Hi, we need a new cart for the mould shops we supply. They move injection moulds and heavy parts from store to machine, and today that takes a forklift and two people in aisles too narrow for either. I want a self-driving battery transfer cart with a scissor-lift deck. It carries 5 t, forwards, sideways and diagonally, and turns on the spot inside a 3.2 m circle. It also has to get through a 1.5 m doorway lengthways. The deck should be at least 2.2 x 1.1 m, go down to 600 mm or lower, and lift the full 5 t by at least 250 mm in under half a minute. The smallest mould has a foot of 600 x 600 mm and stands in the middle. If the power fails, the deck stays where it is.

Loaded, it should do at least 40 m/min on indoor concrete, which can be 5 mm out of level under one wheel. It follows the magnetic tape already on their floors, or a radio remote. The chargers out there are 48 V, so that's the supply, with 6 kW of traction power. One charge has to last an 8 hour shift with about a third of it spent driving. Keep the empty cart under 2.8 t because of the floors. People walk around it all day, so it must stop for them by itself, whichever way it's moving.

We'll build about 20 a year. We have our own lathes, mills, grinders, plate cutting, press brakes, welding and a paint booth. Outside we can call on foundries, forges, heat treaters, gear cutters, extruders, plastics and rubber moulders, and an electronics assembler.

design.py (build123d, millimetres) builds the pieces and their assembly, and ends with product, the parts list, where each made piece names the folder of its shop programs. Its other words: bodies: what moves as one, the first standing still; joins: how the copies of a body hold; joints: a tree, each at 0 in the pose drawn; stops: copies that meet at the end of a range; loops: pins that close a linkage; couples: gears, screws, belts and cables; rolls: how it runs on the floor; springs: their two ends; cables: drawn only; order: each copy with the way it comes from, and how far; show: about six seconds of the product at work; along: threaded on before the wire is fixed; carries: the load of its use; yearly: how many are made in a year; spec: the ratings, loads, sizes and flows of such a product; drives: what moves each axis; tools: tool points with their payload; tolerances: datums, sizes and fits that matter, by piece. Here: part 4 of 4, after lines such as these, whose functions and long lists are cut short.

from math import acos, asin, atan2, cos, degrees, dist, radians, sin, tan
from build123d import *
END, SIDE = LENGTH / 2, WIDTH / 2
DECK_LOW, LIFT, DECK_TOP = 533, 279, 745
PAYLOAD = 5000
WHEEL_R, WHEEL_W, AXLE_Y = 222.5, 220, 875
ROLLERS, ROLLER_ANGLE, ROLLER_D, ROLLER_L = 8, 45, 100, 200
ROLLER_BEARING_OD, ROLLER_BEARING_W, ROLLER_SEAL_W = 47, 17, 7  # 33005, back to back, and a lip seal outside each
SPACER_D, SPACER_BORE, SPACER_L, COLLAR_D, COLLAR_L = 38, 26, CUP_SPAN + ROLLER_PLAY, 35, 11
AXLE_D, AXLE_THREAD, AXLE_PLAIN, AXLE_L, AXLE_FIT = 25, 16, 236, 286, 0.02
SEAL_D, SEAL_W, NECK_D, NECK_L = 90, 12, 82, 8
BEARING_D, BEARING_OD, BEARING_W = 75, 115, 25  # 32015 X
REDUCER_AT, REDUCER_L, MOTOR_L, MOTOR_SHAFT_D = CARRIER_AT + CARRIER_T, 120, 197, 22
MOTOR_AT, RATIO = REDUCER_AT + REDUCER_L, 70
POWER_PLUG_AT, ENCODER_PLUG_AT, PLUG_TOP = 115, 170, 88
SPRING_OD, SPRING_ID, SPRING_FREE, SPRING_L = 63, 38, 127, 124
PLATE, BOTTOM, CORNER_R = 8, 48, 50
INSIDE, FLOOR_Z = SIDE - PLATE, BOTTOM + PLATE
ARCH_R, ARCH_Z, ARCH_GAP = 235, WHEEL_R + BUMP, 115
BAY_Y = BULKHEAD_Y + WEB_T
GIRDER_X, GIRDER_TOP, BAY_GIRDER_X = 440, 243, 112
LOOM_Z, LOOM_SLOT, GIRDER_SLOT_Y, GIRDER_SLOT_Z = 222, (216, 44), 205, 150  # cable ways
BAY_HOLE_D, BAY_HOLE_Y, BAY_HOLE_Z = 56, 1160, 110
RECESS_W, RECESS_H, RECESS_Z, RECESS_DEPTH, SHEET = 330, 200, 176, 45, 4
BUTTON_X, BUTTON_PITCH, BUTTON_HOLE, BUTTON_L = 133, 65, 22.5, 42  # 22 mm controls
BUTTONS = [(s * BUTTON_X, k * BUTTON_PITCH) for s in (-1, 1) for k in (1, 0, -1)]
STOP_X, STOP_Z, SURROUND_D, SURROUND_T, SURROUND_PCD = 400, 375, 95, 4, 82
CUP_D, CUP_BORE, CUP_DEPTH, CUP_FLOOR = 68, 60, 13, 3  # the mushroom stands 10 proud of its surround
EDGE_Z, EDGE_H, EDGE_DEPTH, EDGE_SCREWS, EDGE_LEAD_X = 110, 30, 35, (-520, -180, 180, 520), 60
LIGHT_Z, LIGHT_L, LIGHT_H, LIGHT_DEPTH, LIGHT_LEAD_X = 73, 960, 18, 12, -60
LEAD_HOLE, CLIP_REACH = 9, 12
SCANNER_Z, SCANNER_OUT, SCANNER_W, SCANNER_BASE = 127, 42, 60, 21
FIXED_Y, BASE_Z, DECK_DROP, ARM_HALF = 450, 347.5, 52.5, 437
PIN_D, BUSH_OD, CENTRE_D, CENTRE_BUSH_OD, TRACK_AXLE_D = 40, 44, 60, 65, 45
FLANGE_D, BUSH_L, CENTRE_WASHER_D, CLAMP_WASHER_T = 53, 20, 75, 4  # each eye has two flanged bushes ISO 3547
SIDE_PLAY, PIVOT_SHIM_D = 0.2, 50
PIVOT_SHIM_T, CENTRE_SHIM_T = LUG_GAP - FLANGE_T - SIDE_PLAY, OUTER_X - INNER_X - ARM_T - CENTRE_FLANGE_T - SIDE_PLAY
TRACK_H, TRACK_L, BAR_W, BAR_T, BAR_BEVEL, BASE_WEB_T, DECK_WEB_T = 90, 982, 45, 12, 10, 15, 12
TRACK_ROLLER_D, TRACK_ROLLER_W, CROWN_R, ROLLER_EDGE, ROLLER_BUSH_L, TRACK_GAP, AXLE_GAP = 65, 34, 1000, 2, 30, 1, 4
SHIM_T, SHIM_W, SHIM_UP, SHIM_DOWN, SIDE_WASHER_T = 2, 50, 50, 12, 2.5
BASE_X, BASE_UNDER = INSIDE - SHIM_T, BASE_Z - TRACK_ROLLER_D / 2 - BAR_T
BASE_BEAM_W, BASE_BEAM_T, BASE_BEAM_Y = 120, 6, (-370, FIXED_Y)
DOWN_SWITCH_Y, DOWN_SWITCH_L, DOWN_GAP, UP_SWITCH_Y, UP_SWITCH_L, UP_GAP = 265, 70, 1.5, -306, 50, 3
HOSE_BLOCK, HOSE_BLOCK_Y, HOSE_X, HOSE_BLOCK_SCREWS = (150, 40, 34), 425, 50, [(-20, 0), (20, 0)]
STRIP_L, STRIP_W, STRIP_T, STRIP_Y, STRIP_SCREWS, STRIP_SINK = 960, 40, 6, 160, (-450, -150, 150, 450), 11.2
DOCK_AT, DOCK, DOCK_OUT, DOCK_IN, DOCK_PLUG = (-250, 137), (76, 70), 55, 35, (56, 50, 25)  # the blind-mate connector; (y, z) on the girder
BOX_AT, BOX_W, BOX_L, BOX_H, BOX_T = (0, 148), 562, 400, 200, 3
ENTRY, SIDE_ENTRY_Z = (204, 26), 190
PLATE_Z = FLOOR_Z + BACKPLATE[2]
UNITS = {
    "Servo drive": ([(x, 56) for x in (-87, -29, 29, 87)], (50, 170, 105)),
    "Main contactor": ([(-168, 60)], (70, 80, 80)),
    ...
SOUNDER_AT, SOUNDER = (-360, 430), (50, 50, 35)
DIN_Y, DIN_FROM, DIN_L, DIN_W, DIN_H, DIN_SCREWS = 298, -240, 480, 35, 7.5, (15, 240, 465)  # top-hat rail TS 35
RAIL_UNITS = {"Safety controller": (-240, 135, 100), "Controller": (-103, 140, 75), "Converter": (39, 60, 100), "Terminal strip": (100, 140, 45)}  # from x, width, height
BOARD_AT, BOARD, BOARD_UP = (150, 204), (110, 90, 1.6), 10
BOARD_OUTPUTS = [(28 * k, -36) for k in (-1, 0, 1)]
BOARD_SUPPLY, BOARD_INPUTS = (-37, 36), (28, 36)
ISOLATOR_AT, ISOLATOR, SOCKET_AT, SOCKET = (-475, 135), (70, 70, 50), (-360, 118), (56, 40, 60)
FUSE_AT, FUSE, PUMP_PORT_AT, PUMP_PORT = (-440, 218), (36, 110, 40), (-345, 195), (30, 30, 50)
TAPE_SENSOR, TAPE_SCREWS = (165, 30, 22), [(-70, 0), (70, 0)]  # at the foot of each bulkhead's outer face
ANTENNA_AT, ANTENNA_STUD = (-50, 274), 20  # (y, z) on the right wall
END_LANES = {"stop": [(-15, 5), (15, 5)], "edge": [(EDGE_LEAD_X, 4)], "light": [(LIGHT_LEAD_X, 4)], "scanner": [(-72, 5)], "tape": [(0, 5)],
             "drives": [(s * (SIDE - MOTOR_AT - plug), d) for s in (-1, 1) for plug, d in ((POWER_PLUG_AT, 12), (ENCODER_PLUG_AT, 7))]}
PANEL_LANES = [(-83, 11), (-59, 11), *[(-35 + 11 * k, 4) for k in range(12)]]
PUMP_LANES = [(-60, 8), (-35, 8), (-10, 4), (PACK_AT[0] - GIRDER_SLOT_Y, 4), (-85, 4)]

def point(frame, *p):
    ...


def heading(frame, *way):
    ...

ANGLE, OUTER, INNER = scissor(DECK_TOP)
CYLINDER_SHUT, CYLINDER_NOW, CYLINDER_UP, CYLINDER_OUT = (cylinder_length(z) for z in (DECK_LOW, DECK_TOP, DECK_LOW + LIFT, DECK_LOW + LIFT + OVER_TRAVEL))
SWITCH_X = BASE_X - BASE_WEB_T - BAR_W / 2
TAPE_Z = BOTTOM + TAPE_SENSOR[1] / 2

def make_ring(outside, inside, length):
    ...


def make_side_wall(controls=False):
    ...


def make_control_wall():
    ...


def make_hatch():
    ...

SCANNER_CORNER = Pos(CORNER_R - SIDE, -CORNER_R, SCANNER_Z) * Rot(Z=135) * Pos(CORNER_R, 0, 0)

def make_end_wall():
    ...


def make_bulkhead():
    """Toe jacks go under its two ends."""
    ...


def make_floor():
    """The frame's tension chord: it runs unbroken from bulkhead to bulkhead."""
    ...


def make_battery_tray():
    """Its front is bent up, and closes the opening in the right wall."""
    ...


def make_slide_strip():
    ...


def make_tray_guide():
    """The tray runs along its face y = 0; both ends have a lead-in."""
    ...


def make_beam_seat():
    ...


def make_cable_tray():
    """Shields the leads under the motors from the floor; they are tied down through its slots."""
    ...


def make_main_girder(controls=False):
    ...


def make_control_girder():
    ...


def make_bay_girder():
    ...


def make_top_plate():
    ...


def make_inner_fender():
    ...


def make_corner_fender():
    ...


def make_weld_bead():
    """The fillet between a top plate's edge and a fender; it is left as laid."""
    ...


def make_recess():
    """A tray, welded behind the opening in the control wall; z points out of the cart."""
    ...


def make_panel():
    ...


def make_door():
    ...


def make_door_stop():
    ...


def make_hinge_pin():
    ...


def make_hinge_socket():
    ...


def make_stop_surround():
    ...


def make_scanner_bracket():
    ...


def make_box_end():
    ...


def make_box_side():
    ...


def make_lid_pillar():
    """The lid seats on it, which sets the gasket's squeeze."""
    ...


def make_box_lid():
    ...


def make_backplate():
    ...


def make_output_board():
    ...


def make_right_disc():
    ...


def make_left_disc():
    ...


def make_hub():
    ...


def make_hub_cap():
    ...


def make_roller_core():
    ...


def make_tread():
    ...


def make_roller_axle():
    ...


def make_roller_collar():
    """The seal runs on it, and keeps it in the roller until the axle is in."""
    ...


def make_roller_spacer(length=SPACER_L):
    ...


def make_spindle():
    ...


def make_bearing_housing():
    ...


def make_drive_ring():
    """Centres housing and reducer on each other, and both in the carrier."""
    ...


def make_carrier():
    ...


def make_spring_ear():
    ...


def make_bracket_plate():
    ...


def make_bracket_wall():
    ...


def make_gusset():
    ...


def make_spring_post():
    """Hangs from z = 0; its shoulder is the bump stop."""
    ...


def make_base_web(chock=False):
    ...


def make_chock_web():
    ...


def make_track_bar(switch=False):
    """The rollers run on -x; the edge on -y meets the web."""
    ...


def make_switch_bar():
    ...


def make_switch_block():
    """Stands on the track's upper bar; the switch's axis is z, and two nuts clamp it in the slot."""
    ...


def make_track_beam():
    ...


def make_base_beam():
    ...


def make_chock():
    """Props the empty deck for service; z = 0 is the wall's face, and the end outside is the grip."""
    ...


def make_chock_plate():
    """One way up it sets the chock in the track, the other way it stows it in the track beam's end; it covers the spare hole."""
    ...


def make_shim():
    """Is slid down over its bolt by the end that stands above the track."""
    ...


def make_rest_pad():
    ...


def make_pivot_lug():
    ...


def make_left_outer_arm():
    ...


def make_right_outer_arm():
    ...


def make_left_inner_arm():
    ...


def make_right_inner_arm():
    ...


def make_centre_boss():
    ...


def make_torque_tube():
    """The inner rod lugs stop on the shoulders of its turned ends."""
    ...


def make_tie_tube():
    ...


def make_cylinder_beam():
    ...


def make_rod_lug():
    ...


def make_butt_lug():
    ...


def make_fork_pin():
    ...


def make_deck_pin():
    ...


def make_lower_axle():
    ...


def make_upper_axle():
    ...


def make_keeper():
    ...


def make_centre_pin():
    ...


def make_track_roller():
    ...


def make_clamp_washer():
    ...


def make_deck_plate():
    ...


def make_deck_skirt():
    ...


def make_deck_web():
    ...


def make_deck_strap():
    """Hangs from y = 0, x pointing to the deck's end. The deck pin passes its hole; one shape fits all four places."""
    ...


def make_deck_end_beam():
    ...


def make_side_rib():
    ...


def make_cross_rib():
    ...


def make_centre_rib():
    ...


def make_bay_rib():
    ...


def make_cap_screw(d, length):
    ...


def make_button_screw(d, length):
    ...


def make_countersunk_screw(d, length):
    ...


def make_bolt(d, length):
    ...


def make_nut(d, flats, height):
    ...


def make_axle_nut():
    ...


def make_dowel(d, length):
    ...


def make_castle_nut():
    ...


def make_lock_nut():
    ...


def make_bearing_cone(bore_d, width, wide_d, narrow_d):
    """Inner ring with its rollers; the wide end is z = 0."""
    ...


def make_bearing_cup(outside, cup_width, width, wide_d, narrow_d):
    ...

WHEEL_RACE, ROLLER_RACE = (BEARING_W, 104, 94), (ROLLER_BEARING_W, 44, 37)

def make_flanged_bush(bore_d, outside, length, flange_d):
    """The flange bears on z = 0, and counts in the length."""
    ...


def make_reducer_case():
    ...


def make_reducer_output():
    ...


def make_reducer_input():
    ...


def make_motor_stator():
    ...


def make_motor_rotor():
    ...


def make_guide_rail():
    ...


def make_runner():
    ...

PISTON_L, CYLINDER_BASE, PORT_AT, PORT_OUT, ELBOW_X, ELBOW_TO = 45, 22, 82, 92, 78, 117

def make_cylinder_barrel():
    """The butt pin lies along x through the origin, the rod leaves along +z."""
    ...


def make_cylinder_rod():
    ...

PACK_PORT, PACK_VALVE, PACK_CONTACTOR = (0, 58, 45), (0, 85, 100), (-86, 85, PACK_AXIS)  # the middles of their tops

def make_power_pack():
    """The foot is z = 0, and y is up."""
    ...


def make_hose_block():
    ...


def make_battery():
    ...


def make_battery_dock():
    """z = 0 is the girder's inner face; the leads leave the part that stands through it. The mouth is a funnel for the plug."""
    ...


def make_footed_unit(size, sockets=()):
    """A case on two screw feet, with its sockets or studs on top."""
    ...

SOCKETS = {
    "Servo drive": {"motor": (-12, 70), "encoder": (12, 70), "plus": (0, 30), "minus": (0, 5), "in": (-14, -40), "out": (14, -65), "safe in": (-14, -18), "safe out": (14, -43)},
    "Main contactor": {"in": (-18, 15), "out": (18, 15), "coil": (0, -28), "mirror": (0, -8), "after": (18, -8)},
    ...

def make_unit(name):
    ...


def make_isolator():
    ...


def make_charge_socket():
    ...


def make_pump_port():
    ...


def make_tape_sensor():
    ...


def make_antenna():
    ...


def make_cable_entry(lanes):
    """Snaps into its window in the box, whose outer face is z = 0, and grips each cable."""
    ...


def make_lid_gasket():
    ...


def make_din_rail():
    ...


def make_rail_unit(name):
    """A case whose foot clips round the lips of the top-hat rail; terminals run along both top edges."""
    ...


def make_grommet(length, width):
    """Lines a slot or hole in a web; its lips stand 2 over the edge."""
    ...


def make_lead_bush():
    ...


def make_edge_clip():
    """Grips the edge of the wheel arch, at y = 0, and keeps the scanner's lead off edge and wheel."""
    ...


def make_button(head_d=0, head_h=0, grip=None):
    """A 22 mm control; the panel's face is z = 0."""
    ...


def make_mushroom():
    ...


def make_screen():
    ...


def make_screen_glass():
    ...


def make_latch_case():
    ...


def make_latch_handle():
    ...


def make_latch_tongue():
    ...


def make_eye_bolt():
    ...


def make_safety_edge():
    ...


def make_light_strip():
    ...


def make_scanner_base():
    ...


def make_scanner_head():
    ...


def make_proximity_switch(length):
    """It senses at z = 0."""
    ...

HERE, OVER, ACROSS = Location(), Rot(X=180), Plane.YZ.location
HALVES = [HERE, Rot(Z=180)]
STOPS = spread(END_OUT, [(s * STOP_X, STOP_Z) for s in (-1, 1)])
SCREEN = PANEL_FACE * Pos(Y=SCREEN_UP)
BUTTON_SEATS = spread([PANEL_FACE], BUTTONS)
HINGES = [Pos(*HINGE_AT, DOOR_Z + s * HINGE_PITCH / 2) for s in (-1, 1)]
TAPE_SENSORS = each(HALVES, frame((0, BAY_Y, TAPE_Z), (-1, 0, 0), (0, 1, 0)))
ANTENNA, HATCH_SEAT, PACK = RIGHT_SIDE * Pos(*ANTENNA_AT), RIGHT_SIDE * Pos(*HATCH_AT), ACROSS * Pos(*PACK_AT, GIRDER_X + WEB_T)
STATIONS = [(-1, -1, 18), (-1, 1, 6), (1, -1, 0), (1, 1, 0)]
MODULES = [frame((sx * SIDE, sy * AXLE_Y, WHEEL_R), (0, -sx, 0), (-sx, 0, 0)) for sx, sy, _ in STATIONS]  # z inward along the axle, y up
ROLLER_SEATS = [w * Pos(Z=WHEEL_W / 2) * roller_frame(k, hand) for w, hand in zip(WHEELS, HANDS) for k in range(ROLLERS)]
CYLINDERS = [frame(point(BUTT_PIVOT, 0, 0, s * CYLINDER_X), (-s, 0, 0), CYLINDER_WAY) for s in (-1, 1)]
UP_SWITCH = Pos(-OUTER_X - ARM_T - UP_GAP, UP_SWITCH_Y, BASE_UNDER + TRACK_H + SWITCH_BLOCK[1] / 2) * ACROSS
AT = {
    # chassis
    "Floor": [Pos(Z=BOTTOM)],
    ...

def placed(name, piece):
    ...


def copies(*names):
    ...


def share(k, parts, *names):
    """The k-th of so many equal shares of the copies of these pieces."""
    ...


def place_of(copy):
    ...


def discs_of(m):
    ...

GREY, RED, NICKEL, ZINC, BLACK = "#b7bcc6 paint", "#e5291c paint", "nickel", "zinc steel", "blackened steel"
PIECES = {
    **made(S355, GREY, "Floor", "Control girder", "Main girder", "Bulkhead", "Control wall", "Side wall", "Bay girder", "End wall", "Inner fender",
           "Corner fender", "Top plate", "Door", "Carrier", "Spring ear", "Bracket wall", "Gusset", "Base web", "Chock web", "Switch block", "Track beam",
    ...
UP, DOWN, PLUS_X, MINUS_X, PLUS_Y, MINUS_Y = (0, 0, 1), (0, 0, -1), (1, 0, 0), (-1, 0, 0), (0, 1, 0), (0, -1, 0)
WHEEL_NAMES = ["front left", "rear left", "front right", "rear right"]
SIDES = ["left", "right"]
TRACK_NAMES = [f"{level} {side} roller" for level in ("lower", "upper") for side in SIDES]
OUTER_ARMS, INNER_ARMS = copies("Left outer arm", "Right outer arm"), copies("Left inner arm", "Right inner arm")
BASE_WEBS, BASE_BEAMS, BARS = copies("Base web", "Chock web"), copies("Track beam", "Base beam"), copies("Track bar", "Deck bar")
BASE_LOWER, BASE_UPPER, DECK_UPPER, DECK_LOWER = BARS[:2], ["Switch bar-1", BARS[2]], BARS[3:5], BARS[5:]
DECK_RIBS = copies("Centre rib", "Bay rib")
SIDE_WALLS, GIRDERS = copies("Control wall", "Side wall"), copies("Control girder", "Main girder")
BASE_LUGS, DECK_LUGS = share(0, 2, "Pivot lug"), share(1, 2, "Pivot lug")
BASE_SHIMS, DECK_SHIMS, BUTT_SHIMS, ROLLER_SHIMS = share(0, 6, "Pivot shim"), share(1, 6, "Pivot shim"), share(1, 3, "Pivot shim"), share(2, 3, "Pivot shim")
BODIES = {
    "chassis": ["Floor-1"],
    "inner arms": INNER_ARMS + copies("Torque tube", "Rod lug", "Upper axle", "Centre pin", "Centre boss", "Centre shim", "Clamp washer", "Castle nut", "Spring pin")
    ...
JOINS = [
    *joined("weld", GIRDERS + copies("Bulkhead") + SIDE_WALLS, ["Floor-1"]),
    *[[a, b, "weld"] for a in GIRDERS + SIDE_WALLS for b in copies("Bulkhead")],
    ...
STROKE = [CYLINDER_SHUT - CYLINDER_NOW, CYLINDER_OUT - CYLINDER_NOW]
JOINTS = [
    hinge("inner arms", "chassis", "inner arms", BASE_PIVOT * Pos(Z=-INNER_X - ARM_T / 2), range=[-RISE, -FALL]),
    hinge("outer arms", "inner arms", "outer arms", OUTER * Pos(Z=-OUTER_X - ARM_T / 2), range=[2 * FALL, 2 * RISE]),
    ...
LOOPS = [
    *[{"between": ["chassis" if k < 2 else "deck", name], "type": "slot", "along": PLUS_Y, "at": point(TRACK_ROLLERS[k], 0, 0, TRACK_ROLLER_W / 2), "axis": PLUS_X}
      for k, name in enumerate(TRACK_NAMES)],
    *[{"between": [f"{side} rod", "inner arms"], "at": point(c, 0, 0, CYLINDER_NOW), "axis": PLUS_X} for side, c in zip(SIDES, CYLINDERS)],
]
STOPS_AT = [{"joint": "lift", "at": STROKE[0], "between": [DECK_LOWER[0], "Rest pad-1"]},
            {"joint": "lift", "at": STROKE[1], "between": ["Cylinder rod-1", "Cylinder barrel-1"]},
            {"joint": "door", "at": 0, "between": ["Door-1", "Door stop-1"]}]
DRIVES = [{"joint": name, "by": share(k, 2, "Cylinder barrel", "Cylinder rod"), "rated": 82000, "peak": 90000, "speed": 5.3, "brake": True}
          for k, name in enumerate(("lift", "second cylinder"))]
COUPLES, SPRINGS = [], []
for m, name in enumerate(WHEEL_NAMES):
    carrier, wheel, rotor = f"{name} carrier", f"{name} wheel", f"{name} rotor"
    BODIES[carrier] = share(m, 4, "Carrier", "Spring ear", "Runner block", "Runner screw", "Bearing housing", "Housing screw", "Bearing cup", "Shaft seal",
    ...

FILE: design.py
# ------------------------------------------------------------------ order of assembly
def put(names, way=None, travel=60):
    return [{"put": list(names), "from": way, "travel": travel} if way else {"put": list(names)}]


def fit(names, travel=60, way=UP):
    """Copies that come in along an axis of their own; one step for each direction."""
    steps = {}
    for name in names:
        steps.setdefault(tuple(round(v, 3) + 0 for v in heading(place_of(name), *way)), []).append(name)
    return [{"put": same, "from": heading(place_of(same[0]), *way), "travel": travel} for same in steps.values()]


def group(name, *steps):
    return [{"group": name, "steps": [s for some in steps for s in some]}]


def wheel_steps(m):
    of = lambda *names: share(m, 4, *names)
    inboard, outboard = heading(MODULES[m], *UP), heading(MODULES[m], *DOWN)
    inner, outer = discs_of(m)
    rollers = range(m * ROLLERS, (m + 1) * ROLLERS)
    steps = []
    for k in rollers:
        own = lambda name: share(k, 4 * ROLLERS, name)
        bearing = lambda end: fit(share(2 * k + end, 8 * ROLLERS, "Roller cup", "Roller cone"), 30, DOWN)
        steps += group(f"roller {k + 1}", put(own("Roller core")), fit(own("Tread"), ROLLER_L + 10),  # the tread is cured on its core
                       bearing(0), fit(own("Roller spacer"), ROLLER_L, DOWN), bearing(1), fit(own("Roller seal"), 15), fit(own("Roller collar"), 15))
    # Each axle is started through the inner disc as its roller goes in, which keeps the roller in its pocket; it goes home once the outer disc is on.
    return steps + group(
        f"wheel {m + 1}", put(of("Hub")), put([inner], inboard), fit(share(2 * m, 8, "Disc dowel") + share(2 * m, 8, "Disc screw")),
        *[put([f"@roller {k + 1}"], heading(ROLLER_SEATS[k], 0, 0.15, -1), 300) for k in rollers],
        put([outer], outboard), fit(share(2 * m + 1, 8, "Disc dowel") + share(2 * m + 1, 8, "Disc screw")),
        fit(of("Roller axle"), AXLE_L + 20, DOWN), fit(of("Axle nut"), 40))


def module_steps(m):
    of = lambda *names: share(m, 4, *names)
    inboard, outboard = heading(MODULES[m], *UP), heading(MODULES[m], *DOWN)
    return [
        *group(f"spindle {m + 1}", put(of("Bearing housing")), put(share(2 * m, 8, "Bearing cup", "Bearing cone"), outboard), put(of("Shaft seal"), outboard, 20),
               put(share(2 * m + 1, 8, "Bearing cup", "Bearing cone"), inboard), put(of("Spindle"), outboard, 130), put(of("Lock nut"), inboard, 30)),
        *group(f"carrier {m + 1}", put(of("Carrier")), put(of("Spring ear"), UP, 100), put(of("Runner block"), inboard), fit(of("Runner screw"))),
        *group(f"module {m + 1}", put(of("Bracket plate")), put(of("Bracket wall"), DOWN), put(of("Gusset"), DOWN, 200), put(of("Guide rail"), outboard), fit(of("Rail screw")),
               put(of("Spring post"), DOWN), put(of("Suspension spring"), DOWN, 200), put([f"@carrier {m + 1}"], DOWN, 260), put(of("Post nut"), DOWN), put(of("Post lock nut"), DOWN)),
        {"put": [f"@module {m + 1}"], "path": [[0, 0, -12], [130 * v for v in outboard], [0, 0, -450]]},
        *put(of("Module dowel"), UP), *put(of("Module washer"), UP), *put(of("Module bolt"), UP),
        *group(f"drive {m + 1}", put(of("Drive ring")), put(of("Reducer case", "Reducer output", "Reducer input"), inboard, 80), fit(of("Reducer screw")),
               put([f"@spindle {m + 1}"], outboard, 80), fit(of("Ring screw"), 170), put(of("Motor stator", "Motor rotor"), inboard, 80), fit(of("Motor screw"))),
        *put([f"@drive {m + 1}"], outboard, MOTOR_AT + MOTOR_L + 20), *fit(of("Housing screw"), 300),
    ]


def pin_steps(pins, pair, travel, away, from_outside=False, room=200):
    """A left and a right pin with their keepers. What goes on from inboard leaves again by the way that away gives."""
    steps = []
    for k, pin in enumerate(pins):
        keeper, screws = share(2 * pair + k, 12, "Keeper"), share(2 * pair + k, 12, "Keeper screw")
        seat = place_of(pin)
        steps += fit([pin], travel) if from_outside else [{"put": [pin], "path": [heading(seat, 0, 0, -travel), away]}]
        steps += [{"put": keeper, "path": [heading(seat, 0, 8, 0), heading(seat, 0, 0, -room), away]}, {"put": screws, "path": [heading(seat, 0, 0, -room), away]}]
    return steps


def sideways(pair, travel):
    """A left and a right copy, each from its own side."""
    return put(pair[:1], MINUS_X, travel) + put(pair[1:], PLUS_X, travel)


def from_ends(name, travel):
    return put(share(0, 2, name), PLUS_Y, travel) + put(share(1, 2, name), MINUS_Y, travel)


ORDER = [
    # the chassis weldment
    *put(["Floor-1"]), *put(copies("Tray guide", "Box side", "Lid pillar"), UP), *put(copies("Box end"), UP, 220), *put(GIRDERS, UP), *from_ends("Bulkhead", 60),
    *group("control side", put(["Control wall-1"]), put(copies("Recess", "Door stop"), PLUS_X), put(copies("Hinge pin"), MINUS_X)),
    *put(["@control side"], MINUS_X, 100), *put(["Side wall-1"], PLUS_X), *put(["Beam seat-1"], UP, 250),
    *from_ends("Bay girder", 60), *put(copies("Cable tray"), DOWN), *from_ends("End wall", 260),
    *put(copies("Inner fender", "Corner fender"), UP), *put(copies("Top plate"), UP), *put(copies("Weld bead"), UP),
    *fit(copies("Loom grommet", "Bay grommet"), 30), *fit(copies("Lead bush"), 20, DOWN), *fit(copies("Edge clip"), 20, MINUS_Y),
    # fittings on the ends
    *from_ends("Safety edge", 160), *fit(copies("Edge screw"), 30), *from_ends("Light strip", 60), *fit(copies("Eye bolt")), *fit(copies("Eye nut"), 25),
    *fit(copies("Scanner bracket"), 60, PLUS_X), *fit(copies("Bracket screw")),
    *[s for k in range(2) for s in put(share(k, 2, "Scanner base", "Scanner head"), UP, 100)], *fit(copies("Scanner screw")),
    *put(copies("Tape sensor"), DOWN), *[{"put": share(k, 2, "Sensor screw"), "path": [heading(seat, 0, 0, 160), [0, 0, 450]]} for k, seat in enumerate(TAPE_SENSORS)],
    *fit(copies("Antenna")), *fit(copies("Antenna nut"), 25),
    # modules and wheels
    *[s for m in range(4) for s in module_steps(m)],
    *[s for m in range(4) for s in wheel_steps(m) + put([f"@wheel {m + 1}"], heading(MODULES[m], *DOWN), 260)],
    *fit(copies("Hub screw"), 140), *fit(copies("Hub cap"), 90), *fit(copies("Cap screw"), 130),
    *[s for k in range(4) for s in group(f"stop {k + 1}", put(share(k, 4, "Stop surround")), put(share(k, 5, "Stop switch", "Stop mushroom"), heading(STOPS[k], *UP), 80),
                                         fit(share(k, 10, "Button nut"))) + put([f"@stop {k + 1}"], heading(STOPS[k], *UP), 90)],
    *fit(copies("Surround screw")),
    # supply and controls
    *put(copies("Slide strip"), PLUS_X, STRIP_L + 40), *fit(copies("Strip screw")), *fit(copies("Battery dock"), 80), *fit(copies("Dock screw")),
    *put(["Sounder-1"], UP, 450), *fit(copies("Sounder screw")),
    *group("backplate", put(["Backplate-1"]), put(copies(*UNITS, "Top-hat rail", "Board spacer"), UP), fit(copies("Unit screw", "Top-hat screw")),
           put(copies(*RAIL_UNITS), MINUS_X, DIN_L + 20), put(["Output board-1"], UP), fit(copies("Board screw"))),
    *put(["@backplate"], UP, 450), *fit(copies("Floor screw")),
    *[{"put": [entry], "path": [heading(place_of(entry), 0, 0, 8), [0, 0, 100]]} for entry in copies("End entry", "Panel entry", "Pump entry")],
    *group("lid", put(["Box lid-1"]), put(["Lid gasket-1"], DOWN)), *put(["@lid"], UP, 220), *fit(copies("Lid screw")),
    *put(copies("Isolator", "Charge socket", "Main fuse", "Pump port"), MINUS_X, 200), *fit(copies("Girder screw"), 200),
    *group("panel", put(["Panel-1"]), put(copies("Screen", "Screen glass"), MINUS_X), fit(copies("Screen screw")), fit(copies("Selector switch", "Start button", "Key switch")),
           put(share(4, 5, "Stop switch", "Stop mushroom"), MINUS_X), fit(copies("Button nut")[4:])),
    *put(["@panel"], MINUS_X, 120), *fit(copies("Panel screw")),
    *group("door", put(["Door-1"]), put(copies("Hinge socket"), MINUS_X)),
    {"put": ["@door"], "turn": {"at": point(HINGES[0], 0, 0, 0), "axis": UP, "angle": 90}, "from": UP, "travel": 25},
    *put(copies("Latch case", "Latch handle"), MINUS_X), *fit(["Latch screw-1"], 30), *put(["Latch tongue-1"], PLUS_X, 20), *fit(["Tongue screw-1"], 20),
    # the lift
    *group("inner frame", put(["Torque tube-1"]), *[put([f"Rod lug-{k}"], MINUS_X if k % 2 else PLUS_X, 200) for k in range(1, 5)], sideways(INNER_ARMS, 60),
           [{"put": [ring], "path": [heading(place_of(ring), 0, 0, -2), heading(INNER, 0, 150, 0)]} for ring in copies("Centre boss")]),
    *[s for k in range(4) for s in group(TRACK_NAMES[k], put(share(k, 4, "Track roller")), fit(share(k, 4, "Roller bush"), 40, DOWN), fit([ROLLER_SHIMS[k]], 40, DOWN))],
    *group("scissor", put(["Cylinder beam-1"]), fit(copies("Butt lug"), 60, MINUS_Y), put(OUTER_ARMS[:1], MINUS_X), put(["Tie tube-1"], PLUS_X), put(OUTER_ARMS[1:], PLUS_X),
           fit(share(1, 2, "Pivot bush") + copies("Centre bush"), 25, DOWN), put(["@inner frame"], heading(INNER, *MINUS_X), 1000),
           fit(share(0, 2, "Pivot bush"), 25, DOWN), put(share(0, 2, "Centre shim"), UP, 130), fit(copies("Centre pin"), 250, DOWN),
           fit(share(1, 2, "Centre shim")), fit(copies("Clamp washer")), fit(copies("Castle nut")), fit(copies("Spring pin")),
           *[put(share(k, 2, "Cylinder barrel", "Cylinder rod"), heading(CYLINDERS[1], *PLUS_Y), 400) for k in range(2)],
           pin_steps(share(1, 3, "Fork pin"), 1, 110, (0, 0, -150)), put(BUTT_SHIMS, PLUS_Y, 100), pin_steps(share(2, 3, "Fork pin"), 2, 110, (0, 150, 0))),
    *[s for k in range(2) for s in group(f"base track {k + 1}", put([BASE_WEBS[k]]), fit([BASE_LOWER[k], BASE_UPPER[k]], 60, PLUS_Y))],
    *group("lift base", put(BASE_BEAMS[:1]), put(["@base track 1"], UP), put(["@base track 2"], UP), put(BASE_BEAMS[1:], DOWN),
           put(copies("Rest pad", "Switch block", "Hose block") + BASE_LUGS, UP), fit(copies("Block screw")), put(["Switch nut-1"], UP), fit(copies("Down switch", "Up switch")),
           fit(copies("Switch nut")[1:], 30),
           put(["@" + TRACK_NAMES[0]], PLUS_X), put(["@" + TRACK_NAMES[1]], MINUS_X)),
    *group("lift", put(["@lift base"]), put(["@scissor"], UP, 200), put(BASE_SHIMS, PLUS_Y, 100),
           pin_steps(share(0, 3, "Fork pin"), 0, -110, (0, 150, 0), room=25), pin_steps(copies("Lower axle"), 4, 135, (0, -200, 0))),
    # the side bolts are started, the shims slid down over them, and the bolts tightened
    *put(["@lift"], UP, 300), *fit(copies("Side washer")), *fit(copies("Side bolt")), *put(copies("Shim"), UP, 100),
    *group("chock", put(["Chock plate-1"]), fit(["Chock-1"], 80)), *put(["@chock"], PLUS_X, 80), *fit(["Chock screw-1"]),
    # the deck
    *[s for k in range(2) for s in group(f"deck track {k + 1}", put(share(k, 2, "Deck web")), fit([DECK_UPPER[k], DECK_LOWER[k]], 60, PLUS_Y))],
    *group("deck", put(["Deck plate-1"]), put(DECK_RIBS, DOWN, 100), sideways(["@deck track 1", "@deck track 2"], 80),
           put(copies("Deck end beam"), DOWN, 100), put(DECK_LUGS + copies("Side rib"), DOWN, 100), put(copies("Cross rib"), DOWN), put(copies("Deck skirt"), DOWN, 100),
           put(["Deck strap-1", "Deck strap-4"], MINUS_X), put(["Deck strap-2", "Deck strap-3"], PLUS_X),
           put(["@" + TRACK_NAMES[2]], PLUS_X), put(["@" + TRACK_NAMES[3]], MINUS_X)),
    *put(["@deck"], UP, 200), *put(DECK_SHIMS, DOWN, 120),
    *pin_steps(copies("Deck pin"), 3, 180, (0, 0, -140), True, 30), *pin_steps(copies("Upper axle"), 5, 190, (0, 0, -130)),
    # the power pack goes in through its hatch
    *fit(["Power pack-1"], 200), *fit(copies("Pack screw"), 200), *fit(["Hatch-1"]), *fit(copies("Hatch screw")),
    # the battery slides in last, off a pallet truck
    *group("battery", put(["Battery tray-1"]), put(["Battery-1"], UP, 200), fit(copies("Battery screw"))),
    *put(["@battery"], PLUS_X, 1100), *fit(copies("Tray screw")),
]


def lead(d, finish, *path, ends_on="chassis"):
    """A cable along straight runs between the corners of path, bent at 3.8 diameters."""
    path = [Vector(p) for p in path]
    ways = [(b - a).normalized() for a, b in zip(path, path[1:])]
    points = [(path[0], ways[0])]
    for corner, before, after in zip(path[1:], ways, ways[1:]):
        reach = 3.8 * d * tan(radians(before.get_angle(after)) / 2)
        points += [(corner - before * reach, before), (corner + after * reach, after)]
    points.append((path[-1], ways[-1]))
    return {"d": d, "finish": finish, "through": [[ends_on if k == len(points) - 1 else "chassis", [round(v, 2) for v in p], [round(v, 4) for v in way]] for k, (p, way) in enumerate(points)]}


def socket(name, which, k=0):
    (x, y), (dx, dy) = UNITS[name][0][k], SOCKETS[name][which]
    return x + dx, y + dy, PLATE_Z + UNITS[name][1][2]


def terminal(name, along, row):
    x, _, h = RAIL_UNITS[name]
    return x + along, DIN_Y + 32 * row, PLATE_Z + h


def on_board(at):
    return BOARD_AT[0] + at[0], BOARD_AT[1] + at[1], PLATE_Z + BOARD_UP + BOARD[2]


def level(p, z):
    return p[0], p[1], z


def bridge(d, finish, a, b, z):
    return lead(d, finish, a, level(a, z), level(b, z), b)


def to_end(half, start, lane, *onward):
    """From the backplate along the loom, through the box's end and the bulkhead, and on in the coordinates of that end."""
    run = [(lane, BOX_L / 2 - 48 + BOX_AT[1] * (1 if half is HERE else -1), LOOM_Z), (lane, BAY_Y + 60, LOOM_Z), *onward]
    return [start, level(start, LOOM_Z), *[point(half, *p) for p in run]]


def over_tray(lane, d, z):
    """Down onto the cable tray, under the motors, and up to height z."""
    lying = BOTTOM + SHEET + d / 2 + 0.5
    return (lane, BAY_Y + 180, lying), (lane, AXLE_Y + 185, lying), (lane, AXLE_Y + 240, z)


def panel_lane(k):
    return GIRDER_SLOT_Y + PANEL_LANES[k][0]


def into_box(k, goal):
    """Through lane k of the box's left side to a terminal."""
    y, d = panel_lane(k), PANEL_LANES[k][1]
    turn = [(2 * d + 10 - BOX_W / 2, y, SIDE_ENTRY_Z)] * (abs(goal[1] - y) > 0.1)
    return [(-BOX_W / 2 - 2 * d - 10, y, SIDE_ENTRY_Z), *turn, level(goal, SIDE_ENTRY_Z), goal]


def through_girder(k, x, goal):
    """From x in the side box through the girder's slot, and into the box."""
    return [(x, panel_lane(k), GIRDER_SLOT_Z), (-375, panel_lane(k), GIRDER_SLOT_Z), *into_box(k, goal)]


def out_of_box(k, start, x):
    """From a terminal through lane k of the box's right side, as far as x."""
    y = GIRDER_SLOT_Y + PUMP_LANES[k][0]
    return [start, level(start, SIDE_ENTRY_Z), (BOX_W / 2 - 25, y, SIDE_ENTRY_Z), (x, y, SIDE_ENTRY_Z)]


def to_pack(k, start, top):
    """Over the right girder, and down onto a part of the power pack."""
    *path, foot = out_of_box(k, start, RISER_X)
    x, _, z = point(PACK, *top)
    return [*path, foot, level(foot, ANTENNA_AT[1]), (x, foot[1], ANTENNA_AT[1]), (x, foot[1], z)]


PLUS, MINUS, SIGNAL, SAFETY, POWER = "#c0281e plastic", "black plastic", "#8b8e94 plastic", "#e3c51c plastic", "#e07a1c plastic"
NEAR_GIRDER, PIPE_X, BEHIND_PANEL = -GIRDER_X - 38, -GIRDER_X - 22, -504  # where leads and pipe run in the side box
DOCK_FRONT, DOCK_BACK = (DOCK_AT[0] + s * DOCK[1] / 2 for s in (-1, 1))
DOCK_HIGH, DOCK_LOW, FUSE_END = DOCK_AT[1] + 23, SOCKET_AT[1], FUSE_AT[0] + FUSE[1] / 2
RISER_X = GIRDER_X - 15

# A cable of several cores is drawn as one; plugs, lugs and cable ties are left out
# Supply rails
#   48 V, 200 A: battery, dock, isolator and 200 A main fuse (both behind the door), main contactor, fuse block; 35 mm2.
#     Returns go to the minus bar. The charging socket goes through the dock to the battery's protection board.
#     Precharge: from the 10 A control fuse through resistor and relay, in series, to the contactor's load side (1 A; 9 mF reach 90 % in 1 s, as nothing
#     else draws on the bus). The contactor closes once the drives report 90 %, and the relay then opens. With both open the bus is cut off.
#     Each wheel motor (31 A, limited to 45 A = 450 N m at the wheel): a 50 A fuse, 10 mm2 pair to its servo drive, motor cable with brake cores, and an encoder cable.
#     Pump motor (60 A): 80 A fuse, 16 mm2 pair to the power pack's start contactor.
#   24 V, 10 A: converter, fed by the control fuse ahead of the contactor. It supplies controller, safety controller, receiver, screen, scanners, tape sensors,
#     the drives' logic and encoders (4 x 4 W, along the CAN cable) and the output board (lights 0.35 A each, sounder 0.1 A): 3 A, which stay on in every stop.
#   24 V safe, 8 x 2 A, from the safety controller, 5 A at most together; each output switches and tests both poles of its load: torque enable,
#     brakes (two outputs, 2 x 0.8 A each), main contactor (0.8 A), precharge relay (0.1 A), pump contactor or lowering valve (one each, 0.8 A).
# Safety inputs, 43 of 48. With two channels each: five stop buttons, two edges, two scanners; the panel's raise, lower, creep, tow and key switch;
#   the receiver's stop, raise and lower. With one: two warning fields, the start button (reset), both contactors' feedback, and both lift switches.
# Stops: a warning field slows the cart. A stop field or an edge ramps the drives down, then cuts torque, brakes, pump and valve; the bus stays charged.
#   A stop button, the key, loss of radio in remote mode or a stuck pump contactor drops main contactor and precharge relay too, until the start button is pressed.
#   The safety controller itself switches the fields for docking, mutes an edge for 5 s of creep while that switch is held, and frees the brakes while tow is held.
#   With no supply, a hand pump on the port behind the door raises the deck.
# Guidance: the two tape sensors (CAN) give the controller offset and angle to a magnetic tape; the scanners' data pairs reach it through the terminal strip.
#   Screen, battery and the receiver, whose antenna stands outside the steel, talk to the controller. It reads the switches over the safety controller's
#   data link, and can neither mute a stop nor feed a coil.
# Drives and converter give their heat through the aluminium backplate to the floor.
CABLES = [
    lead(11, PLUS, (NEAR_GIRDER, DOCK_FRONT, DOCK_HIGH), (NEAR_GIRDER, ISOLATOR_AT[0] + ISOLATOR[0] / 2, DOCK_HIGH)),
    lead(11, PLUS, (NEAR_GIRDER, ISOLATOR_AT[0], ISOLATOR_AT[1] + ISOLATOR[1] / 2), (NEAR_GIRDER, ISOLATOR_AT[0], FUSE_AT[1] - FUSE[0] / 2)),
    lead(11, PLUS, (NEAR_GIRDER, FUSE_END, FUSE_AT[1] + 4), (NEAR_GIRDER, -80, FUSE_AT[1] + 4), (NEAR_GIRDER, 40, GIRDER_SLOT_Z),
         *through_girder(0, NEAR_GIRDER, socket("Main contactor", "in"))),
    lead(11, MINUS, (NEAR_GIRDER, DOCK_BACK, DOCK_HIGH), (NEAR_GIRDER, DOCK_BACK + 30, DOCK_HIGH), (NEAR_GIRDER - 17, -100, GIRDER_SLOT_Z),
         *through_girder(1, NEAR_GIRDER - 17, socket("Minus bar", "in"))),
    lead(4, PLUS, (NEAR_GIRDER, FUSE_END, FUSE_AT[1] + 14), (NEAR_GIRDER, panel_lane(2), FUSE_AT[1] + 14), *through_girder(2, NEAR_GIRDER, terminal("Converter", 15, -1))),
    lead(4, SIGNAL, (NEAR_GIRDER, DOCK_BACK, DOCK_LOW), (NEAR_GIRDER, panel_lane(3), DOCK_LOW), *through_girder(3, NEAR_GIRDER, terminal("Controller", 130, -1))),
    lead(14, MINUS, (NEAR_GIRDER, DOCK_FRONT, DOCK_LOW), (NEAR_GIRDER, SOCKET_AT[0] + SOCKET[0] / 2, DOCK_LOW)),
    bridge(11, PLUS, socket("Main contactor", "out"), socket("Fuse block", "in"), 240),
    bridge(3, PLUS, terminal("Converter", 25, -1), socket("Precharge resistor", "in"), 176),
    bridge(3, PLUS, socket("Precharge resistor", "out"), socket("Precharge relay", "in"), 120),
    bridge(3, PLUS, socket("Precharge relay", "out"), socket("Main contactor", "after"), 160),
    *[bridge(6, PLUS, socket("Fuse block", 3 - k), socket("Servo drive", "plus", k), 194) for k in range(4)],
    *[bridge(6, MINUS, socket("Minus bar", 3 - k), socket("Servo drive", "minus", k), 202) for k in range(4)],
    lead(8, PLUS, *to_pack(0, socket("Fuse block", 4), PACK_CONTACTOR)),
    lead(8, MINUS, *to_pack(1, socket("Minus bar", 4), PACK_CONTACTOR)),
    lead(4, SAFETY, *to_pack(2, terminal("Safety controller", 119, -1), PACK_CONTACTOR)),
    lead(4, SAFETY, *to_pack(3, terminal("Safety controller", 127, -1), PACK_VALVE)),
    lead(4, MINUS, *out_of_box(4, socket("Radio receiver", "antenna"), RISER_X), (RISER_X, ANTENNA_AT[0], SIDE_ENTRY_Z), (RISER_X, *ANTENNA_AT), point(ANTENNA, 0, 0, -ANTENNA_STUD)),
    bridge(4, MINUS, socket("Minus bar", 5), terminal("Converter", 45, -1), 182),
    bridge(6, SIGNAL, terminal("Converter", 30, 1), terminal("Terminal strip", 15, 1), 190),
    bridge(8, SAFETY, terminal("Safety controller", 30, 1), terminal("Terminal strip", 28, 1), 200),
    bridge(6, SIGNAL, terminal("Controller", 100, 1), terminal("Terminal strip", 44, 1), 209),
    bridge(5, SIGNAL, terminal("Controller", 30, 1), terminal("Safety controller", 115, 1), 186),
    bridge(5, SIGNAL, terminal("Controller", 115, -1), socket("Radio receiver", "data"), 160),
    bridge(5, SAFETY, terminal("Safety controller", 111, -1), socket("Radio receiver", "safe"), 183),
    bridge(5, SIGNAL, terminal("Terminal strip", 10, -1), socket("Servo drive", "in", 0), 210),
    *[bridge(5, SIGNAL, socket("Servo drive", "out", k), socket("Servo drive", "in", k + 1), 192) for k in range(3)],
    bridge(5, SAFETY, terminal("Safety controller", 103, -1), socket("Servo drive", "safe in", 0), 210),
    *[bridge(5, SAFETY, socket("Servo drive", "safe out", k), socket("Servo drive", "safe in", k + 1), 187) for k in range(3)],
    bridge(5, SIGNAL, terminal("Terminal strip", 60, 1), on_board(BOARD_SUPPLY), 132),
    bridge(6, SIGNAL, terminal("Terminal strip", 110, 1), on_board(BOARD_INPUTS), 145),
    bridge(4, SAFETY, terminal("Safety controller", 79, -1), socket("Main contactor", "coil"), 180),
    bridge(4, SAFETY, terminal("Safety controller", 87, -1), socket("Main contactor", "mirror"), 180),
    bridge(4, SAFETY, terminal("Safety controller", 95, -1), socket("Precharge relay", "coil"), 180),
]
SOUNDER_TOP = (*SOUNDER_AT, FLOOR_Z + SOUNDER[2])
CABLES.append(lead(4, SIGNAL, SOUNDER_TOP, level(SOUNDER_TOP, GIRDER_SLOT_Z), (SOUNDER_AT[0], panel_lane(13), GIRDER_SLOT_Z), *into_box(13, on_board(BOARD_OUTPUTS[2]))))
for k, seat in enumerate(BUTTON_SEATS + [SCREEN * Pos(-60, 40, BUTTON_L - 30)]):
    start = point(seat, 0, 0, -BUTTON_L)
    finish, goal = (SAFETY, terminal("Safety controller", 71 - 8 * k, -1)) if k < len(BUTTONS) else (SIGNAL, terminal("Controller", 30, -1))
    CABLES.append(lead(4, finish, start, (BEHIND_PANEL, *start[1:]), *through_girder(4 + k, BEHIND_PANEL, goal)))
ON_TRACK, BESIDE_TRACK, SWITCH_TAIL = BASE_UNDER + TRACK_H + 3, BASE_WEB_T + BAR_W + 12 - BASE_X, point(UP_SWITCH, 0, 0, -UP_SWITCH_L)
for k, path in enumerate((
        [SWITCH_TAIL, *[(BASE_WEB_T / 2 - BASE_X, *at) for at in (SWITCH_TAIL[1:], (-240, ON_TRACK), (235, ON_TRACK))], (BESIDE_TRACK, 235, ON_TRACK)],
        [point(AT["Down switch"][0], 0, 0, -DOWN_SWITCH_L), (-SWITCH_X, DOWN_SWITCH_Y, BASE_UNDER + 30), (BESIDE_TRACK, DOWN_SWITCH_Y, BASE_UNDER + 30)])):
    CABLES.append(lead(4, SAFETY, *path, level(path[-1], GIRDER_SLOT_Z), *through_girder(11 + k, NEAR_GIRDER, terminal("Safety controller", 23 - 8 * k, -1))))
for m, (sx, sy, _) in enumerate(STATIONS):
    half = HALVES[sy < 0]
    for d, finish, which, plug in ((12, POWER, "motor", POWER_PLUG_AT), (7, "#2f8f4e plastic", "encoder", ENCODER_PLUG_AT)):
        lane = sx * sy * (SIDE - MOTOR_AT - plug)
        loop = [(lane, BAY_Y + 120, 385), (lane, AXLE_Y, 385), (lane, AXLE_Y, WHEEL_R + PLUG_TOP)]
        CABLES.append(lead(d, finish, *to_end(half, socket("Servo drive", which, m), lane, *loop), ends_on=f"{WHEEL_NAMES[m]} carrier"))
for k, half in enumerate(HALVES):
    stop_y = END - CUP_DEPTH - BUTTON_L + 8
    start = lambda n: terminal("Terminal strip", 30 + 10 * n + 50 * k, -1)
    for n, (lane, d) in enumerate(END_LANES["stop"]):
        x, z = STOP_X * (2 * n - 1), BAY_HOLE_Z + 10
        CABLES.append(lead(d, SAFETY, *to_end(half, start(n), lane, *over_tray(lane, d, z), (lane, stop_y, z), (x, stop_y, z), (x, stop_y, STOP_Z - 10))))
    for which, finish, source, z in (("edge", SAFETY, start(2), EDGE_Z), ("light", SIGNAL, on_board(BOARD_OUTPUTS[k]), LIGHT_Z)):
        (lane, d), = END_LANES[which]
        CABLES.append(lead(d, finish, *to_end(half, source, lane, *over_tray(lane, d, z), (lane, END, z))))
    (lane, d), = END_LANES["tape"]
    CABLES.append(lead(d, SIGNAL, *to_end(half, start(3), lane, (lane, BAY_Y + 60, TAPE_Z), (lane, BAY_Y + TAPE_SENSOR[2], TAPE_Z))))
    (lane, d), = END_LANES["scanner"]
    plug, bend = (point(Pos(Y=END) * SCANNER_CORNER, SCANNER_OUT - 10, SCANNER_W / 2 + out, SHEET + 11) for out in (0, 16))
    z, round_y = BAY_HOLE_Z - 10, AXLE_Y + ARCH_R - CLIP_REACH
    CABLES.append(lead(d, MINUS, *to_end(half, start(4), lane, *over_tray(lane, d, z), (lane, BAY_HOLE_Y - 5, z), (-560, BAY_HOLE_Y - 5, z), (-570, round_y, plug[2]),
                                         (-SIDE - 22, round_y, plug[2]), bend, plug)))

# Oil: steel pipes 8 x 1 run from the power pack and from the hand-pump port to the block on the base beam. From there a DN6 hose (EN 857, least radius 75)
# lies in one wide loop to each cylinder's elbow, and is straight for 50 at both swaged ends.
BLOCK_Z, PIPE_Y, HOSE_END, HOSE_BELLY = BASE_UNDER + HOSE_BLOCK[2] / 2, FIXED_Y - BASE_BEAM_W / 2 - 18, 50, (65, -105, 165)
PORT, PIPE_Z, PIPE_RISE_X = point(PACK, *PACK_PORT), GIRDER_TOP + 14, 180
for s, path in ((1, [PORT, level(PORT, PIPE_Z), (PORT[0], PIPE_Y, PIPE_Z)]),
                (-1, [(PIPE_X, PUMP_PORT_AT[0] + PUMP_PORT[0] / 2, PUMP_PORT_AT[1]), (PIPE_X, PIPE_Y, PUMP_PORT_AT[1]), (PIPE_X, PIPE_Y, PIPE_Z)])):
    CABLES.append(lead(8, ZINC, *path, *[(s * PIPE_RISE_X, PIPE_Y, z) for z in (PIPE_Z, BLOCK_Z)], (s * 130, HOSE_BLOCK_Y, BLOCK_Z), (s * HOSE_BLOCK[0] / 2, HOSE_BLOCK_Y, BLOCK_Z)))
for s, side, cylinder in zip((-1, 1), SIDES, CYLINDERS):
    CABLES.append({"d": 13, "finish": "black rubber", "through": [
        *[["chassis", (s * HOSE_X, HOSE_BLOCK_Y - HOSE_BLOCK[1] / 2 - 8 - out, BLOCK_Z), MINUS_Y] for out in (0, HOSE_END)],
        ["outer arms", point(OUTER, *HOSE_BELLY[:2], s * HOSE_BELLY[2]), (s, 0, 0)],
        *[[f"{side} barrel", point(cylinder, ELBOW_X, 0, ELBOW_TO + out), heading(cylinder, *DOWN)] for out in (HOSE_END, 0)]]})


SHOW = [
    {"move": {"lift": STROKE[0]}, "seconds": 1.5},
    {"move": {"roll": 700}, "seconds": 2},
    {"move": {"lift": CYLINDER_UP - CYLINDER_NOW}, "seconds": 2},
    {"move": {"lift": 0}, "seconds": 0.8},
]

if __name__ == "__main__":
    assembly = Compound(children=[
        *placed("Floor", make_floor()),  # Floor
        *placed("Control girder", make_control_girder()),  # Control girder
        *placed("Main girder", make_main_girder()),  # Main girder
        *placed("Bulkhead", make_bulkhead()),  # Bulkhead
        *placed("Control wall", make_control_wall()),  # Control wall
        *placed("Side wall", make_side_wall()),  # Side wall
        *placed("Bay girder", make_bay_girder()),  # Bay girder

        *placed("Cable tray", make_cable_tray()),  # Cable tray
        *placed("Tray guide", make_tray_guide()),  # Tray guide
        *placed("Beam seat", make_beam_seat()),  # Beam seat
        *placed("Box end", make_box_end()),  # Box end
        *placed("Box side", make_box_side()),  # Box side
        *placed("Lid pillar", make_lid_pillar()),  # Lid pillar
        *placed("End wall", make_end_wall()),  # End wall
        *placed("Inner fender", make_inner_fender()),  # Inner fender
        *placed("Corner fender", make_corner_fender()),  # Corner fender
        *placed("Top plate", make_top_plate()),  # Top plate
        *placed("Weld bead", make_weld_bead()),  # Weld bead
        *placed("Recess", make_recess()),  # Recess
        *placed("Door stop", make_door_stop()),  # Door stop
        *placed("Hinge pin", make_hinge_pin()),  # Hinge pin
        *placed("Hinge socket", make_hinge_socket()),  # Hinge socket
        *placed("Door", make_door()),  # Door
        *placed("Latch case", make_latch_case()),  # Latch case
        *placed("Latch handle", make_latch_handle()),  # Latch handle
        *placed("Latch tongue", make_latch_tongue()),  # Latch tongue
        *placed("Latch screw", make_cap_screw(4, 12)),  # Latch screw
        *placed("Tongue screw", make_button_screw(5, 8)),  # Tongue screw
        *placed("Loom grommet", make_grommet(*LOOM_SLOT)),  # Loom grommet
        *placed("Bay grommet", make_grommet(BAY_HOLE_D, BAY_HOLE_D)),  # Bay grommet
        *placed("Stop surround", make_stop_surround()),  # Stop surround
        *placed("Surround screw", make_button_screw(4, 12)),  # Surround screw
        *placed("Stop switch", make_button()),  # Stop switch
        *placed("Stop mushroom", make_mushroom()),  # Stop mushroom
        *placed("Button nut", make_nut(22, 26, 5)),  # Button nut
        *placed("Eye bolt", make_eye_bolt()),  # Eye bolt
        *placed("Eye nut", make_nut(12, 18, 10.8)),  # Eye nut
        *placed("Safety edge", make_safety_edge()),  # Safety edge
        *placed("Edge screw", make_cap_screw(5, 16)),  # Edge screw
        *placed("Light strip", make_light_strip()),  # Light strip
        *placed("Lead bush", make_lead_bush()),  # Lead bush
        *placed("Edge clip", make_edge_clip()),  # Edge clip
        *placed("Scanner bracket", make_scanner_bracket()),  # Scanner bracket
        *placed("Bracket screw", make_button_screw(5, 10)),  # Bracket screw
        *placed("Scanner base", make_scanner_base()),  # Scanner base
        *placed("Scanner head", make_scanner_head()),  # Scanner head
        *placed("Scanner screw", make_cap_screw(4, 25)),  # Scanner screw
        *placed("Tape sensor", make_tape_sensor()),  # Tape sensor
        *placed("Sensor screw", make_cap_screw(4, 30)),  # Sensor screw
        *placed("Antenna", make_antenna()),  # Antenna
        *placed("Antenna nut", make_nut(12, 18, 6)),  # Antenna nut
        *placed("Panel", make_panel()),  # Panel
        *placed("Panel screw", make_cap_screw(4, 6)),  # Panel screw
        *placed("Screen", make_screen()),  # Screen
        *placed("Screen glass", make_screen_glass()),  # Screen glass
        *placed("Screen screw", make_cap_screw(4, 8)),  # Screen screw
        *placed("Selector switch", make_button(22, 12, (6, 22))),  # Selector switch
        *placed("Start button", make_button(23, 14)),  # Start button
        *placed("Key switch", make_button(20, 14, (2.5, 20))),  # Key switch
        *placed("Right disc", make_right_disc()),  # Right disc
        *placed("Left disc", make_left_disc()),  # Left disc
        *placed("Hub", make_hub()),  # Hub
        *placed("Disc screw", make_cap_screw(10, 40)),  # Disc screw
        *placed("Disc dowel", make_dowel(10, 30)),  # Disc dowel
        *placed("Roller core", make_roller_core()),  # Roller core
        *placed("Tread", make_tread()),  # Tread
        *placed("Roller cone", make_bearing_cone(AXLE_D, *ROLLER_RACE)),  # Roller cone
        *placed("Roller cup", make_bearing_cup(ROLLER_BEARING_OD, 14, *ROLLER_RACE)),  # Roller cup
        *placed("Roller spacer", make_roller_spacer()),  # Roller spacer
        *placed("Roller seal", make_ring(ROLLER_BEARING_OD, COLLAR_D, ROLLER_SEAL_W)),  # Roller seal
        *placed("Roller collar", make_roller_collar()),  # Roller collar
        *placed("Roller axle", make_roller_axle()),  # Roller axle
        *placed("Axle nut", make_axle_nut()),  # Axle nut
        *placed("Hub screw", make_cap_screw(12, 80)),  # Hub screw
        *placed("Hub cap", make_hub_cap()),  # Hub cap
        *placed("Cap screw", make_cap_screw(12, 55)),  # Cap screw
        *placed("Spindle", make_spindle()),  # Spindle
        *placed("Bearing cone", make_bearing_cone(BEARING_D, *WHEEL_RACE)),  # Bearing cone
        *placed("Bearing cup", make_bearing_cup(BEARING_OD, 19, *WHEEL_RACE)),  # Bearing cup
        *placed("Shaft seal", make_ring(BEARING_OD, SEAL_D, SEAL_W)),  # Shaft seal
        *placed("Lock nut", make_lock_nut()),  # Lock nut
        *placed("Bearing housing", make_bearing_housing()),  # Bearing housing
        *placed("Housing screw", make_cap_screw(12, 40)),  # Housing screw
        *placed("Carrier", make_carrier()),  # Carrier
        *placed("Spring ear", make_spring_ear()),  # Spring ear
        *placed("Drive ring", make_drive_ring()),  # Drive ring
        *placed("Ring screw", make_cap_screw(8, 40)),  # Ring screw
        *placed("Reducer case", make_reducer_case()),  # Reducer case
        *placed("Reducer output", make_reducer_output()),  # Reducer output
        *placed("Reducer input", make_reducer_input()),  # Reducer input
        *placed("Reducer screw", make_cap_screw(8, 35)),  # Reducer screw
        *placed("Motor stator", make_motor_stator()),  # Motor stator
        *placed("Motor rotor", make_motor_rotor()),  # Motor rotor
        *placed("Motor screw", make_cap_screw(8, 30)),  # Motor screw
        *placed("Runner block", make_runner()),  # Runner block
        *placed("Runner screw", make_cap_screw(8, 30)),  # Runner screw
        *placed("Guide rail", make_guide_rail()),  # Guide rail
        *placed("Rail screw", make_cap_screw(8, 30)),  # Rail screw
        *placed("Bracket plate", make_bracket_plate()),  # Bracket plate
        *placed("Bracket wall", make_bracket_wall()),  # Bracket wall
        *placed("Gusset", make_gusset()),  # Gusset
        *placed("Spring post", make_spring_post()),  # Spring post
        *placed("Suspension spring", make_ring(SPRING_OD, SPRING_ID, SPRING_L)),  # Suspension spring
        *placed("Post nut", make_nut(20, 30, 18)),  # Post nut
        *placed("Post lock nut", make_nut(20, 30, 10)),  # Post lock nut
        *placed("Module dowel", make_dowel(16, 40)),  # Module dowel
        *placed("Module washer", make_ring(37, 21, 3)),  # Module washer
        *placed("Module bolt", make_bolt(20, 45)),  # Module bolt
        *placed("Base web", make_base_web()),  # Base web
        *placed("Chock web", make_chock_web()),  # Chock web
        *placed("Track bar", make_track_bar()),  # Track bar
        *placed("Switch bar", make_switch_bar()),  # Switch bar
        *placed("Switch block", make_switch_block()),  # Switch block
        *placed("Track beam", make_track_beam()),  # Track beam
        *placed("Base beam", make_base_beam()),  # Base beam
        *placed("Rest pad", make_rest_pad()),  # Rest pad
        *placed("Pivot lug", make_pivot_lug()),  # Pivot lug
        *placed("Chock", make_chock()),  # Chock
        *placed("Chock plate", make_chock_plate()),  # Chock plate
        *placed("Chock screw", make_cap_screw(6, 14)),  # Chock screw
        *placed("Down switch", make_proximity_switch(DOWN_SWITCH_L)),  # Down switch
        *placed("Up switch", make_proximity_switch(UP_SWITCH_L)),  # Up switch
        *placed("Switch nut", make_nut(12, 18, 6)),  # Switch nut
        *placed("Side washer", make_ring(24, 13, SIDE_WASHER_T)),  # Side washer
        *placed("Side bolt", make_bolt(12, 25)),  # Side bolt
        *placed("Shim", make_shim()),  # Shim
        *placed("Hose block", make_hose_block()),  # Hose block
        *placed("Block screw", make_cap_screw(6, 40)),  # Block screw
        *placed("Left outer arm", make_left_outer_arm()),  # Left outer arm
        *placed("Right outer arm", make_right_outer_arm()),  # Right outer arm
        *placed("Left inner arm", make_left_inner_arm()),  # Left inner arm
        *placed("Right inner arm", make_right_inner_arm()),  # Right inner arm
        *placed("Torque tube", make_torque_tube()),  # Torque tube
        *placed("Cylinder beam", make_cylinder_beam()),  # Cylinder beam
        *placed("Tie tube", make_tie_tube()),  # Tie tube
        *placed("Rod lug", make_rod_lug()),  # Rod lug
        *placed("Butt lug", make_butt_lug()),  # Butt lug
        *placed("Pivot bush", make_flanged_bush(PIN_D, BUSH_OD, BUSH_L, FLANGE_D)),  # Pivot bush
        *placed("Pivot shim", make_ring(PIVOT_SHIM_D, PIN_D + 0.2, PIVOT_SHIM_T)),  # Pivot shim
        *placed("Fork pin", make_fork_pin()),  # Fork pin
        *placed("Deck pin", make_deck_pin()),  # Deck pin
        *placed("Lower axle", make_lower_axle()),  # Lower axle
        *placed("Upper axle", make_upper_axle()),  # Upper axle
        *placed("Keeper", make_keeper()),  # Keeper
        *placed("Keeper screw", make_cap_screw(8, 16)),  # Keeper screw
        *placed("Centre pin", make_centre_pin()),  # Centre pin
        *placed("Centre boss", make_centre_boss()),  # Centre boss
        *placed("Centre bush", make_flanged_bush(CENTRE_D, CENTRE_BUSH_OD, BUSH_L, CENTRE_WASHER_D)),  # Centre bush
        *placed("Centre shim", make_ring(CENTRE_WASHER_D, CENTRE_D + 0.2, CENTRE_SHIM_T)),  # Centre shim
        *placed("Clamp washer", make_clamp_washer()),  # Clamp washer
        *placed("Castle nut", make_castle_nut()),  # Castle nut
        *placed("Spring pin", make_dowel(6, 40)),  # Spring pin
        *placed("Track roller", make_track_roller()),  # Track roller
        *placed("Roller bush", make_flanged_bush(PIN_D, BUSH_OD, ROLLER_BUSH_L, FLANGE_D)),  # Roller bush
        *placed("Cylinder barrel", make_cylinder_barrel()),  # Cylinder barrel
        *placed("Cylinder rod", make_cylinder_rod()),  # Cylinder rod
        *placed("Deck plate", make_deck_plate()),  # Deck plate
        *placed("Deck skirt", make_deck_skirt()),  # Deck skirt
        *placed("Deck web", make_deck_web()),  # Deck web
        *placed("Deck strap", make_deck_strap()),  # Deck strap
        *placed("Deck bar", make_track_bar()),  # Deck bar
        *placed("Deck end beam", make_deck_end_beam()),  # Deck end beam
        *placed("Side rib", make_side_rib()),  # Side rib
        *placed("Cross rib", make_cross_rib()),  # Cross rib
        *placed("Centre rib", make_centre_rib()),  # Centre rib
        *placed("Bay rib", make_bay_rib()),  # Bay rib
        *placed("Slide strip", make_slide_strip()),  # Slide strip
        *placed("Strip screw", make_countersunk_screw(5, 12)),  # Strip screw
        *placed("Battery tray", make_battery_tray()),  # Battery tray
        *placed("Tray screw", make_button_screw(8, 14)),  # Tray screw
        *placed("Battery", make_battery()),  # Battery
        *placed("Battery screw", make_cap_screw(6, 10)),  # Battery screw
        *placed("Battery dock", make_battery_dock()),  # Battery dock
        *placed("Dock screw", make_cap_screw(4, 12)),  # Dock screw
        *placed("Power pack", make_power_pack()),  # Power pack
        *placed("Pack screw", make_cap_screw(8, 16)),  # Pack screw
        *placed("Hatch", make_hatch()),  # Hatch
        *placed("Hatch screw", make_button_screw(6, 12)),  # Hatch screw
        *placed("Floor screw", make_cap_screw(8, 14)),  # Floor screw
        *placed("Backplate", make_backplate()),  # Backplate
        *placed("Servo drive", make_unit("Servo drive")),  # Servo drive
        *placed("Main contactor", make_unit("Main contactor")),  # Main contactor
        *placed("Precharge resistor", make_unit("Precharge resistor")),  # Precharge resistor
        *placed("Precharge relay", make_unit("Precharge relay")),  # Precharge relay
        *placed("Fuse block", make_unit("Fuse block")),  # Fuse block
        *placed("Minus bar", make_unit("Minus bar")),  # Minus bar
        *placed("Unit screw", make_cap_screw(4, 10)),  # Unit screw
        *placed("Top-hat rail", make_din_rail()),  # Top-hat rail
        *placed("Top-hat screw", make_cap_screw(4, 6)),  # Top-hat screw
        *placed("Controller", make_rail_unit("Controller")),  # Controller
        *placed("Radio receiver", make_unit("Radio receiver")),  # Radio receiver
        *placed("Safety controller", make_rail_unit("Safety controller")),  # Safety controller
        *placed("Converter", make_rail_unit("Converter")),  # Converter
        *placed("Terminal strip", make_rail_unit("Terminal strip")),  # Terminal strip
        *placed("Board spacer", make_ring(6, 3.2, BOARD_UP)),  # Board spacer
        *placed("Output board", make_output_board()),  # Output board
        *placed("Board screw", make_cap_screw(3, 16)),  # Board screw
        *placed("Isolator", make_isolator()),  # Isolator
        *placed("Charge socket", make_charge_socket()),  # Charge socket
        *placed("Main fuse", make_footed_unit(FUSE)),  # Main fuse
        *placed("Pump port", make_pump_port()),  # Pump port
        *placed("Girder screw", make_cap_screw(4, 12)),  # Girder screw
        *placed("Sounder", make_footed_unit(SOUNDER)),  # Sounder
        *placed("Sounder screw", make_cap_screw(4, 12)),  # Sounder screw
        *placed("End entry", make_cable_entry(sum(END_LANES.values(), []))),  # End entry
        *placed("Panel entry", make_cable_entry(PANEL_LANES)),  # Panel entry
        *placed("Pump entry", make_cable_entry(PUMP_LANES)),  # Pump entry
        *placed("Box lid", make_box_lid()),  # Box lid
        *placed("Lid gasket", make_lid_gasket()),  # Lid gasket
        *placed("Lid screw", make_button_screw(6, 12)),  # Lid screw
    ])

product = {
    "name": "Mecanum AGV transfer cart with scissor lift, 5 t",
    "yearly": 20,
    "pieces": PIECES,
    "bodies": BODIES,
    "joins": JOINS,
    "joints": JOINTS,
    "loops": LOOPS,
    "stops": STOPS_AT,
    "couples": COUPLES,
    "springs": SPRINGS,
    "drives": DRIVES,
    "tools": [{"on": "Deck plate-1", "at": [0, 0, DECK_TOP], "payload_kg": PAYLOAD}],
    "rolls": {"along": MINUS_Y, "wheels": [[f"{name} wheel", *share(m, 4, "Tread")] for m, name in enumerate(WHEEL_NAMES)]},
    "carries": [{"on": ["Deck plate-1"], "newtons": 9.81 * PAYLOAD}],
    "cables": CABLES,
    "order": ORDER,
    "show": SHOW,
    "tolerances": {"together": [["Hub", "Right disc"], ["Hub", "Left disc"], ["Top plate", "Bracket plate"]]},
    "spec": {"grams": 2300000, "volts": 48, "watts": 6000, "loads": [{"in": "Cylinder barrel-1", "bar": 160}]},
}
